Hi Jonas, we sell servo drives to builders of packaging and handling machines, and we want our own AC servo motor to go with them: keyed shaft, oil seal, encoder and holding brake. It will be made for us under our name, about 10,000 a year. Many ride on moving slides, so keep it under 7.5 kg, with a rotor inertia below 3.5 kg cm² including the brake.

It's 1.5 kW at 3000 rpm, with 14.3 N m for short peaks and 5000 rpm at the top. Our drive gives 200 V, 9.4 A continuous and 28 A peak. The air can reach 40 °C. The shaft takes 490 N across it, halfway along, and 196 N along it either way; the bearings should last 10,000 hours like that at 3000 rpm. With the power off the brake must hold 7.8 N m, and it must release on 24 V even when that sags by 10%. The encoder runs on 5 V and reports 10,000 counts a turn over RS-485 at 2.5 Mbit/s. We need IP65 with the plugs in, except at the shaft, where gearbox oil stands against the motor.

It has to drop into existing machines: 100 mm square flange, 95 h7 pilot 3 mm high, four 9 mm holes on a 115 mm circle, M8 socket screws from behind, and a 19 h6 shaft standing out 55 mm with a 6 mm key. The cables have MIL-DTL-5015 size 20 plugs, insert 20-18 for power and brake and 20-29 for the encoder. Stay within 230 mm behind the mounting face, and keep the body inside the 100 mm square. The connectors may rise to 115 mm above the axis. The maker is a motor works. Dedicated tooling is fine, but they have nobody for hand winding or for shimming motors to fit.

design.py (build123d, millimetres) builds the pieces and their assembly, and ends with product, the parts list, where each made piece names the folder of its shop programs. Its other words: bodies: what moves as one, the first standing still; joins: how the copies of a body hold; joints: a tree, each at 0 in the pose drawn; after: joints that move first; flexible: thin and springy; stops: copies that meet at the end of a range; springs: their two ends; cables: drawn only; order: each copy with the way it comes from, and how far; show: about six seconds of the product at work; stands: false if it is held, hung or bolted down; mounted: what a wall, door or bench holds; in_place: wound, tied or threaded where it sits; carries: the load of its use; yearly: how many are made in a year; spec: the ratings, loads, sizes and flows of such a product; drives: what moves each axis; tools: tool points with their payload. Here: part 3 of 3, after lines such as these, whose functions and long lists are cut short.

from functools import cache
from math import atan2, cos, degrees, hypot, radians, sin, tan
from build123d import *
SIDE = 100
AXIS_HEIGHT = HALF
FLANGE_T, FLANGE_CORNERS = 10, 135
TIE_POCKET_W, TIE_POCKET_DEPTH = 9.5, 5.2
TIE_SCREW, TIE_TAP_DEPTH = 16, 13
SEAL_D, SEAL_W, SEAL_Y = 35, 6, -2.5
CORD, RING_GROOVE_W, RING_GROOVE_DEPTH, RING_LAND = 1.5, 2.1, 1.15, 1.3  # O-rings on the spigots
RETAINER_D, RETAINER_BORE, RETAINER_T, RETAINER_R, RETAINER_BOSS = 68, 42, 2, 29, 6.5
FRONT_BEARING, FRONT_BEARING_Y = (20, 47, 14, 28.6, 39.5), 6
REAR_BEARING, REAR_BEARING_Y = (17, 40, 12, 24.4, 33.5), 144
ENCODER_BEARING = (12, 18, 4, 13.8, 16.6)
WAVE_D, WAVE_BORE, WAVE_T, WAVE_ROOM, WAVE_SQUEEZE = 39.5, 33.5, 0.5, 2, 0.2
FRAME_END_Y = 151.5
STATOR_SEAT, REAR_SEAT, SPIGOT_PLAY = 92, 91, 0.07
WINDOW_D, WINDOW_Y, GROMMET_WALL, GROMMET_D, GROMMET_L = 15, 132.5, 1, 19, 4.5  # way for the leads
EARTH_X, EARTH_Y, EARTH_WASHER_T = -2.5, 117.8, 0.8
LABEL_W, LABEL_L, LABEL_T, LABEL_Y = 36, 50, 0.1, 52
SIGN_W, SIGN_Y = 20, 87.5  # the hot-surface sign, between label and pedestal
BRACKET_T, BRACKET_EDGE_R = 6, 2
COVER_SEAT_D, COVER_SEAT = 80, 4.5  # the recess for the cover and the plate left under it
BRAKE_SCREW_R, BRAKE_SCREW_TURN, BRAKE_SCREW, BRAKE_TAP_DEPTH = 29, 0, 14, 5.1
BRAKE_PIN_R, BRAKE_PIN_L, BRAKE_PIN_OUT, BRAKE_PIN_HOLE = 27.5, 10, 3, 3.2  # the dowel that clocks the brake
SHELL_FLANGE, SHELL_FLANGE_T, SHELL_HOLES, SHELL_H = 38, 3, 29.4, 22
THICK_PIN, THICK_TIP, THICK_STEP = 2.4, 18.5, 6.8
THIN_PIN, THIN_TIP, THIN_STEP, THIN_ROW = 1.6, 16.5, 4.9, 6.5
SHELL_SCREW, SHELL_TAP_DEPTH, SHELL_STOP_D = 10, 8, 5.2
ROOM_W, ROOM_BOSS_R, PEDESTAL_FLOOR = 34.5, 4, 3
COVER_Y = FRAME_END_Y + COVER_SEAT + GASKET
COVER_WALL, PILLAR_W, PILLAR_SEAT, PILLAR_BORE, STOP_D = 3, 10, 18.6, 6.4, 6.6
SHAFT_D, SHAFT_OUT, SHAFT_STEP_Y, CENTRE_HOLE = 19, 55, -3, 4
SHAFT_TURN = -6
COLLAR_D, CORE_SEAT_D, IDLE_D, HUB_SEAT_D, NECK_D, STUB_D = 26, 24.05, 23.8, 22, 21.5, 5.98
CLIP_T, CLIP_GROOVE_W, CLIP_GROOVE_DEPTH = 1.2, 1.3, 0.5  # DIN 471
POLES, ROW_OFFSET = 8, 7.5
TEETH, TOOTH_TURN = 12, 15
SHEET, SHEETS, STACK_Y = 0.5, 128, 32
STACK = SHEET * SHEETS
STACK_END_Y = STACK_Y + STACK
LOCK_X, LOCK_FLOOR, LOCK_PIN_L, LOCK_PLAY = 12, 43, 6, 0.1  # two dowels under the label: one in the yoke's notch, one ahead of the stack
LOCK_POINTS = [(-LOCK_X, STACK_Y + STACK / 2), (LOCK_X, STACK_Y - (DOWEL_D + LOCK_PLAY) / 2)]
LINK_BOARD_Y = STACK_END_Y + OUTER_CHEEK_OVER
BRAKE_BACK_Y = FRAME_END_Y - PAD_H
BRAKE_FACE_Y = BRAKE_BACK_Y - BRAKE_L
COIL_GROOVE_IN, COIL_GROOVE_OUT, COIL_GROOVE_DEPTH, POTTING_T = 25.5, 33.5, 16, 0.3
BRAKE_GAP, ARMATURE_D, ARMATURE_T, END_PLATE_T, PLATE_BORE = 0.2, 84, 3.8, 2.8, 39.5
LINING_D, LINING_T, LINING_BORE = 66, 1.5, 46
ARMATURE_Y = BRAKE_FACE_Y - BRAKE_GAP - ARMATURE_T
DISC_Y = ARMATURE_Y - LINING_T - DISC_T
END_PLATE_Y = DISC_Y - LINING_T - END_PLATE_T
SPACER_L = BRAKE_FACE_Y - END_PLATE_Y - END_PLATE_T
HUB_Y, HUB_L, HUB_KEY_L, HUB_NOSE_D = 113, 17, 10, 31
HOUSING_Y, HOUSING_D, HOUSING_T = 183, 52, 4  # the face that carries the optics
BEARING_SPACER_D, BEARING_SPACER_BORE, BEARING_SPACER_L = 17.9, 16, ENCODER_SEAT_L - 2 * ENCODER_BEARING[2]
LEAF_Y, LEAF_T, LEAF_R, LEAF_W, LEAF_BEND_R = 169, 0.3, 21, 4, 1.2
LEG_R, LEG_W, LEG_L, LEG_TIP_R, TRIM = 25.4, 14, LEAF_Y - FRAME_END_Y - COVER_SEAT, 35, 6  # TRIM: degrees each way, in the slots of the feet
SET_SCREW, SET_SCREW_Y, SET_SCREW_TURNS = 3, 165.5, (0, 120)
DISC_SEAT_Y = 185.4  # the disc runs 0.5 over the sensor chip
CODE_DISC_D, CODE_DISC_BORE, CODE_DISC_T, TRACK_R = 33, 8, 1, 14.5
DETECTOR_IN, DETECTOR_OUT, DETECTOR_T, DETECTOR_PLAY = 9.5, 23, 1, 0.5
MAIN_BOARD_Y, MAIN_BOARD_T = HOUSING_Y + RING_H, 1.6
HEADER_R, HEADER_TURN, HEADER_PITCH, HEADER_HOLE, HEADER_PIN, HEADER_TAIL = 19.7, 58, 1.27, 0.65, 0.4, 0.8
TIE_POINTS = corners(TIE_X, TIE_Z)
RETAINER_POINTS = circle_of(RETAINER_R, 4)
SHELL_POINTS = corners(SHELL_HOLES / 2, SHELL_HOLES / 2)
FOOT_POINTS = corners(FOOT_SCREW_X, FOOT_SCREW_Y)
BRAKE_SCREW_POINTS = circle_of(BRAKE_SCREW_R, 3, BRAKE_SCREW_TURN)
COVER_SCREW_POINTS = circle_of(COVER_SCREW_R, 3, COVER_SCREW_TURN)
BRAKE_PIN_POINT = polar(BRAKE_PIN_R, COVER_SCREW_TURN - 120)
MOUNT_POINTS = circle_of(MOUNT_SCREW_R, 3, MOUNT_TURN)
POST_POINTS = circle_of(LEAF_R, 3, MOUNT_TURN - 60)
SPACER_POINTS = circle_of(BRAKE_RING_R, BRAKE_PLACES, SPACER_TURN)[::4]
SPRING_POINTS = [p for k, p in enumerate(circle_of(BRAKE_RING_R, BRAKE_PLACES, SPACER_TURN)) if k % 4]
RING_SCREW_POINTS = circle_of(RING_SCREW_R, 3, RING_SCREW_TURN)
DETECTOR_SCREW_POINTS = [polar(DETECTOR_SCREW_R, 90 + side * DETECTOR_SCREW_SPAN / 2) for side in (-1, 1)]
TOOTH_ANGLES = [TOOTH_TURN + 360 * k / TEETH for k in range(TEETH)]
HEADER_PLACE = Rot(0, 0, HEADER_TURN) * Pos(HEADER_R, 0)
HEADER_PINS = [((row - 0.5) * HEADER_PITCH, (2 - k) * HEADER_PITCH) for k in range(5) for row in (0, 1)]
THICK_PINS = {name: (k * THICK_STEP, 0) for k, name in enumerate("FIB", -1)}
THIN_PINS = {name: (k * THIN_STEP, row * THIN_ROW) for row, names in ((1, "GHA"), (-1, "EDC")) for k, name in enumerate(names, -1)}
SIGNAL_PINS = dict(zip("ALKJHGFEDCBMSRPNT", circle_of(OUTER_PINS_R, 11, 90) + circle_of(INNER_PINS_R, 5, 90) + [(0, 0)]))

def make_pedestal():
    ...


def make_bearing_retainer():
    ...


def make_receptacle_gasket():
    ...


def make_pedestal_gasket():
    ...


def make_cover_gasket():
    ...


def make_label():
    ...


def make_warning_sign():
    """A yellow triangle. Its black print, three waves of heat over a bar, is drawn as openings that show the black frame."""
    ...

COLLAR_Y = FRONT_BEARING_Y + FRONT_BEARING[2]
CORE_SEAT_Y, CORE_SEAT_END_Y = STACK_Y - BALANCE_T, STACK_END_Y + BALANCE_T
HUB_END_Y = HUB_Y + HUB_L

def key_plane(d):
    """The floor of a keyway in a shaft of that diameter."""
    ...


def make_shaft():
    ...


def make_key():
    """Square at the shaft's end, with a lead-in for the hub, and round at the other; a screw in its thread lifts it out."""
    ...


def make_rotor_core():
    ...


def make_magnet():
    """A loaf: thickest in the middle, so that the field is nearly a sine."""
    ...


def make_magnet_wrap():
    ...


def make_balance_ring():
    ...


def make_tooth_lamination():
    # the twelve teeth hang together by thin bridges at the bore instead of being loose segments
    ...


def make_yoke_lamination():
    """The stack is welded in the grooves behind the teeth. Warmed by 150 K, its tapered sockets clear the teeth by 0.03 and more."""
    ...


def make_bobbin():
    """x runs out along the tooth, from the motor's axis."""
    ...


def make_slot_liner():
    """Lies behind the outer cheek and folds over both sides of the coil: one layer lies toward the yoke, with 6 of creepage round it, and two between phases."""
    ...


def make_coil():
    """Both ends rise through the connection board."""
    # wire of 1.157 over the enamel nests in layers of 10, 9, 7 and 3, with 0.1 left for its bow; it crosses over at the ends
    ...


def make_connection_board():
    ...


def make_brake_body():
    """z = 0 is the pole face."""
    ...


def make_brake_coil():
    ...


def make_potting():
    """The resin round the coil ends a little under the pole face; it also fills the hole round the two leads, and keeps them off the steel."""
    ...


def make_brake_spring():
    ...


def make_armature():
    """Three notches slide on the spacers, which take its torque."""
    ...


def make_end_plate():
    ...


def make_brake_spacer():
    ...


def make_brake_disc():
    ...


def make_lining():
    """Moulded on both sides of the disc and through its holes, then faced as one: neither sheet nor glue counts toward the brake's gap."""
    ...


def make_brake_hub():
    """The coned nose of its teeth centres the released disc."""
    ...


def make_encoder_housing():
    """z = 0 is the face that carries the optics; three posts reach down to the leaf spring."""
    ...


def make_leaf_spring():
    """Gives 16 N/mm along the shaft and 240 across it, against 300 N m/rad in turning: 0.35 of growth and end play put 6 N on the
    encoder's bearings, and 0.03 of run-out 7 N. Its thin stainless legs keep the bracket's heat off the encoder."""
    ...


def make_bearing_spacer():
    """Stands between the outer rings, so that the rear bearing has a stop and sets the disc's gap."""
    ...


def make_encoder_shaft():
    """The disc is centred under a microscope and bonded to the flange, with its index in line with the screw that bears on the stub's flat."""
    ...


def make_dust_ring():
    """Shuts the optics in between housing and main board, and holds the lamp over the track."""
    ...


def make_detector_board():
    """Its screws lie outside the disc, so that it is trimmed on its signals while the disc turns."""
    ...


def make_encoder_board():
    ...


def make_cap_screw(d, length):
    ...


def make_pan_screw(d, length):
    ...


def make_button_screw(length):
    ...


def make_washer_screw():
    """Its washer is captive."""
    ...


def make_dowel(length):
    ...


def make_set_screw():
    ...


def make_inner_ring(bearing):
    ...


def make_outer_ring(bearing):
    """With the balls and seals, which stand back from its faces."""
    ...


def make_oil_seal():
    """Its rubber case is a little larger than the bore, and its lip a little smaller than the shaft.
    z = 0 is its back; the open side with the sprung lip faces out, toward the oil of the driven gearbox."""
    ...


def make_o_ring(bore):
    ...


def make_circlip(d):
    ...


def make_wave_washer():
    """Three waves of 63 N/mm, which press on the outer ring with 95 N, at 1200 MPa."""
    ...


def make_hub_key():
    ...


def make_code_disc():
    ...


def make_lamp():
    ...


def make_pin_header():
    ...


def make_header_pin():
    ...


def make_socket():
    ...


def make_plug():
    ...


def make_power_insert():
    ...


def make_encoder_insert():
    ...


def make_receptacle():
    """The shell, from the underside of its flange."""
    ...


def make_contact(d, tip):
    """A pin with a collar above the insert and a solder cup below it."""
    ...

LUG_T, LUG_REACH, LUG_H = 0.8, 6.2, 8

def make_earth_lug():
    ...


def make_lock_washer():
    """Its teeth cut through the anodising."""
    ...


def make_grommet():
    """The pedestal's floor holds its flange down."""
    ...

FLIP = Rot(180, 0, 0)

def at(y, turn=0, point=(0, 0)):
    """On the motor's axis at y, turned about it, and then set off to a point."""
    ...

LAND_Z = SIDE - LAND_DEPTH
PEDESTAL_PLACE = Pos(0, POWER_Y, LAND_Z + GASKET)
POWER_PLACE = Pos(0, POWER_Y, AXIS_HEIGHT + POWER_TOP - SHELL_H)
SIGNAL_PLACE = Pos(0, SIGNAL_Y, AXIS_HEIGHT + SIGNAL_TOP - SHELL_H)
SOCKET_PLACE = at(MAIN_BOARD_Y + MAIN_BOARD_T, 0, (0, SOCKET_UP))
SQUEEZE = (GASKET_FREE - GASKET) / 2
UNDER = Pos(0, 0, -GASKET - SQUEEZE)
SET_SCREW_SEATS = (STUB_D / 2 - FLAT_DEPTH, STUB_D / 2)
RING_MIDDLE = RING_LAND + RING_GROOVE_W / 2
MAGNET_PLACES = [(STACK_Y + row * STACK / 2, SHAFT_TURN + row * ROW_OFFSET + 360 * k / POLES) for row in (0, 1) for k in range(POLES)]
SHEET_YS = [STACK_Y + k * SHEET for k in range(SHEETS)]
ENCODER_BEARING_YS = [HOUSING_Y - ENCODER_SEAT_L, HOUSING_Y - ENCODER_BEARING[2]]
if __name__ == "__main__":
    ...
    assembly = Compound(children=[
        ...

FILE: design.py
        PEDESTAL_PLACE * make_pedestal(),  # Pedestal-1
        Pos(0, LABEL_Y, SIDE) * make_label(),  # Label-1
        Pos(0, SIGN_Y, SIDE) * make_warning_sign(),  # Warning sign-1
        at(SEAL_Y + SEAL_W) * FLIP * make_oil_seal(),  # Oil seal-1
        at(FLANGE_T + RING_MIDDLE) * make_o_ring(STATOR_SEAT - 2 * CORD),  # Front O-ring-1
        at(FRAME_END_Y - RING_MIDDLE) * make_o_ring(REAR_SEAT - 2 * CORD),  # Rear O-ring-1
        at(COVER_Y) * UNDER * make_cover_gasket(),  # Cover gasket-1
        PEDESTAL_PLACE * UNDER * make_pedestal_gasket(),  # Pedestal gasket-1
        *[place * UNDER * make_receptacle_gasket() for place in (POWER_PLACE, SIGNAL_PLACE)],  # Receptacle gasket
        *[at(TIE_POCKET_DEPTH, 0, p) * FLIP * make_cap_screw(4, TIE_SCREW) for p in TIE_POINTS],  # Flange screw
        *[at(FRAME_END_Y + BRACKET_T, 0, p) * make_cap_screw(4, TIE_SCREW) for p in TIE_POINTS],  # Bracket screw
        *[at(COVER_Y + PILLAR_SEAT, 0, p) * make_cap_screw(3, 25) for p in COVER_SCREW_POINTS],  # Cover screw
        *[PEDESTAL_PLACE * Pos(*p, PEDESTAL_FLOOR) * make_cap_screw(3, 10) for p in FOOT_POINTS],  # Pedestal screw
        POWER_PLACE * make_receptacle(),  # Power receptacle-1
        POWER_PLACE * make_power_insert(),  # Power insert-1
        *[POWER_PLACE * Pos(*p) * make_contact(THICK_PIN, THICK_TIP) for p in THICK_PINS.values()],  # Phase contact
        *[POWER_PLACE * Pos(*p) * make_contact(THIN_PIN, THIN_TIP) for p in THIN_PINS.values()],  # Power contact
        SIGNAL_PLACE * make_receptacle(),  # Encoder receptacle-1
        SIGNAL_PLACE * make_encoder_insert(),  # Encoder insert-1
        *[SIGNAL_PLACE * Pos(*p) * make_contact(THIN_PIN, THIN_TIP) for p in SIGNAL_PINS.values()],  # Signal contact
        *[place * Pos(*p, SHELL_FLANGE_T) * make_pan_screw(3, SHELL_SCREW) for place in (POWER_PLACE, SIGNAL_PLACE) for p in SHELL_POINTS],  # Receptacle screw
        Pos(0, WINDOW_Y, LAND_Z - SQUEEZE) * make_grommet(),  # Grommet-1
        Pos(EARTH_X, EARTH_Y, LAND_Z) * make_lock_washer(),  # Earth washer-1
        Pos(EARTH_X, EARTH_Y, LAND_Z + EARTH_WASHER_T) * make_earth_lug(),  # Earth lug-1
        Pos(EARTH_X, EARTH_Y, LAND_Z + EARTH_WASHER_T + LUG_T) * make_cap_screw(4, 6),  # Earth screw-1
        at(0, SHAFT_TURN) * make_shaft(),  # Shaft-1
        at(-SHAFT_OUT, SHAFT_TURN) * key_plane(SHAFT_D).location * make_key(),  # Key-1
        *[at(y, turn) * make_rotor_core() for y, turn in MAGNET_PLACES[::POLES]],  # Rotor core
        *[at(y, turn) * make_magnet() for y, turn in MAGNET_PLACES],  # Magnet
        at(STACK_Y) * make_magnet_wrap(),  # Magnet wrap-1
        *[at(y, SHAFT_TURN) * make_balance_ring() for y in (CORE_SEAT_Y, STACK_END_Y)],  # Balance ring
        at(FRONT_BEARING_Y) * make_inner_ring(FRONT_BEARING),  # Front bearing inner-1
        at(FRONT_BEARING_Y) * make_outer_ring(FRONT_BEARING),  # Front bearing outer-1
        at(FRONT_BEARING_Y - CLIP_T) * make_circlip(FRONT_BEARING[0]),  # Bearing circlip-1
        at(COLLAR_Y) * make_bearing_retainer(),  # Bearing retainer-1
        *[at(COLLAR_Y + RETAINER_T, 0, p) * make_cap_screw(3, 8) for p in RETAINER_POINTS],  # Retainer screw
        at(REAR_BEARING_Y) * make_inner_ring(REAR_BEARING),  # Rear bearing inner-1
        at(REAR_BEARING_Y) * make_outer_ring(REAR_BEARING),  # Rear bearing outer-1
        at(REAR_BEARING_Y + REAR_BEARING[2] - WAVE_SQUEEZE) * make_wave_washer(),  # Wave washer-1
        *[at(y, TOOTH_TURN) * make_tooth_lamination() for y in SHEET_YS],  # Tooth lamination
        *[at(y, TOOTH_TURN) * make_yoke_lamination() for y in SHEET_YS],  # Yoke lamination
        *[at(STACK_Y + STACK / 2, turn) * make_bobbin() for turn in TOOTH_ANGLES],  # Bobbin
        *[at(STACK_Y + STACK / 2, turn) * make_coil() for turn in TOOTH_ANGLES],  # Coil
        *[at(STACK_Y + STACK / 2, turn) * make_slot_liner() for turn in TOOTH_ANGLES],  # Slot liner
        *[Pos(*p, AXIS_HEIGHT + LOCK_FLOOR + LOCK_PLAY) * make_dowel(LOCK_PIN_L) for p in LOCK_POINTS],  # Stator pin
        at(LINK_BOARD_Y) * make_connection_board(),  # Connection board-1
        at(BRAKE_FACE_Y) * make_brake_body(),  # Brake body-1
        at(BRAKE_FACE_Y + 2 * POTTING_T) * make_brake_coil(),  # Brake coil-1
        at(BRAKE_FACE_Y + POTTING_T) * make_potting(),  # Potting-1
        *[at(BRAKE_FACE_Y - BRAKE_GAP, 0, p) * make_brake_spring() for p in SPRING_POINTS],  # Brake spring
        at(ARMATURE_Y) * make_armature(),  # Armature-1
        at(DISC_Y, SHAFT_TURN) * make_brake_disc(),  # Brake disc-1
        at(DISC_Y - LINING_T, SHAFT_TURN) * make_lining(),  # Lining-1
        at(END_PLATE_Y) * make_end_plate(),  # End plate-1
        *[at(BRAKE_FACE_Y - SPACER_L, 0, p) * make_brake_spacer() for p in SPACER_POINTS],  # Brake spacer
        *[at(END_PLATE_Y, 0, p) * FLIP * make_button_screw(16) for p in SPACER_POINTS],  # End plate screw

        *[at(FRAME_END_Y + COVER_SEAT, 0, p) * make_cap_screw(4, BRAKE_SCREW) for p in BRAKE_SCREW_POINTS],  # Brake screw
        at(BRAKE_BACK_Y - BRAKE_PIN_OUT, 0, BRAKE_PIN_POINT) * make_dowel(BRAKE_PIN_L),  # Brake pin-1
        at(HUB_Y, SHAFT_TURN) * make_brake_hub(),  # Brake hub-1
        at(HUB_Y + HUB_L / 2, SHAFT_TURN) * key_plane(HUB_SEAT_D).location * make_hub_key(),  # Hub key-1
        at(HUB_END_Y) * make_circlip(HUB_SEAT_D),  # Hub circlip-1
        *[at(SET_SCREW_Y, SHAFT_TURN + turn, (0, r + SET_SCREW)) * Rot(-90, 0, 0) * make_set_screw() for turn, r in zip(SET_SCREW_TURNS, SET_SCREW_SEATS)],  # Set screw
        at(HOUSING_Y) * make_encoder_housing(),  # Encoder housing-1
        at(LEAF_Y) * make_leaf_spring(),  # Leaf spring-1
        *[at(LEAF_Y, 0, p) * FLIP * make_cap_screw(3, 6) for p in POST_POINTS],  # Housing screw
        *[at(LEAF_Y - LEG_L + LEAF_T, 0, p) * make_washer_screw() for p in MOUNT_POINTS],  # Mount screw
        at(ENCODER_BEARING_YS[1] - BEARING_SPACER_L) * make_bearing_spacer(),  # Bearing spacer-1
        *[at(y) * make_inner_ring(ENCODER_BEARING) for y in ENCODER_BEARING_YS],  # Encoder bearing inner
        *[at(y) * make_outer_ring(ENCODER_BEARING) for y in ENCODER_BEARING_YS],  # Encoder bearing outer
        at(HOUSING_Y, SHAFT_TURN) * make_encoder_shaft(),  # Encoder shaft-1
        at(DISC_SEAT_Y) * make_code_disc(),  # Code disc-1
        at(HOUSING_Y) * make_detector_board(),  # Detector board-1
        *[at(HOUSING_Y + DETECTOR_T, 0, p) * make_pan_screw(2, 5) for p in DETECTOR_SCREW_POINTS],  # Detector screw
        at(HOUSING_Y + DETECTOR_T) * HEADER_PLACE * make_pin_header(),  # Pin header-1
        *[at(HOUSING_Y - HEADER_TAIL) * HEADER_PLACE * Pos(*p) * make_header_pin() for p in HEADER_PINS],  # Header pin
        at(HOUSING_Y) * make_dust_ring(),  # Dust ring-1
        at(MAIN_BOARD_Y, 0, (0, TRACK_R)) * FLIP * make_lamp(),  # Encoder LED-1
        at(MAIN_BOARD_Y) * make_encoder_board(),  # Encoder board-1
        *[at(MAIN_BOARD_Y + MAIN_BOARD_T, 0, p) * make_pan_screw(2, 16) for p in RING_SCREW_POINTS],  # Board screw
        SOCKET_PLACE * make_socket(),  # Socket-1
        SOCKET_PLACE * make_plug(),  # Plug-1
    ])
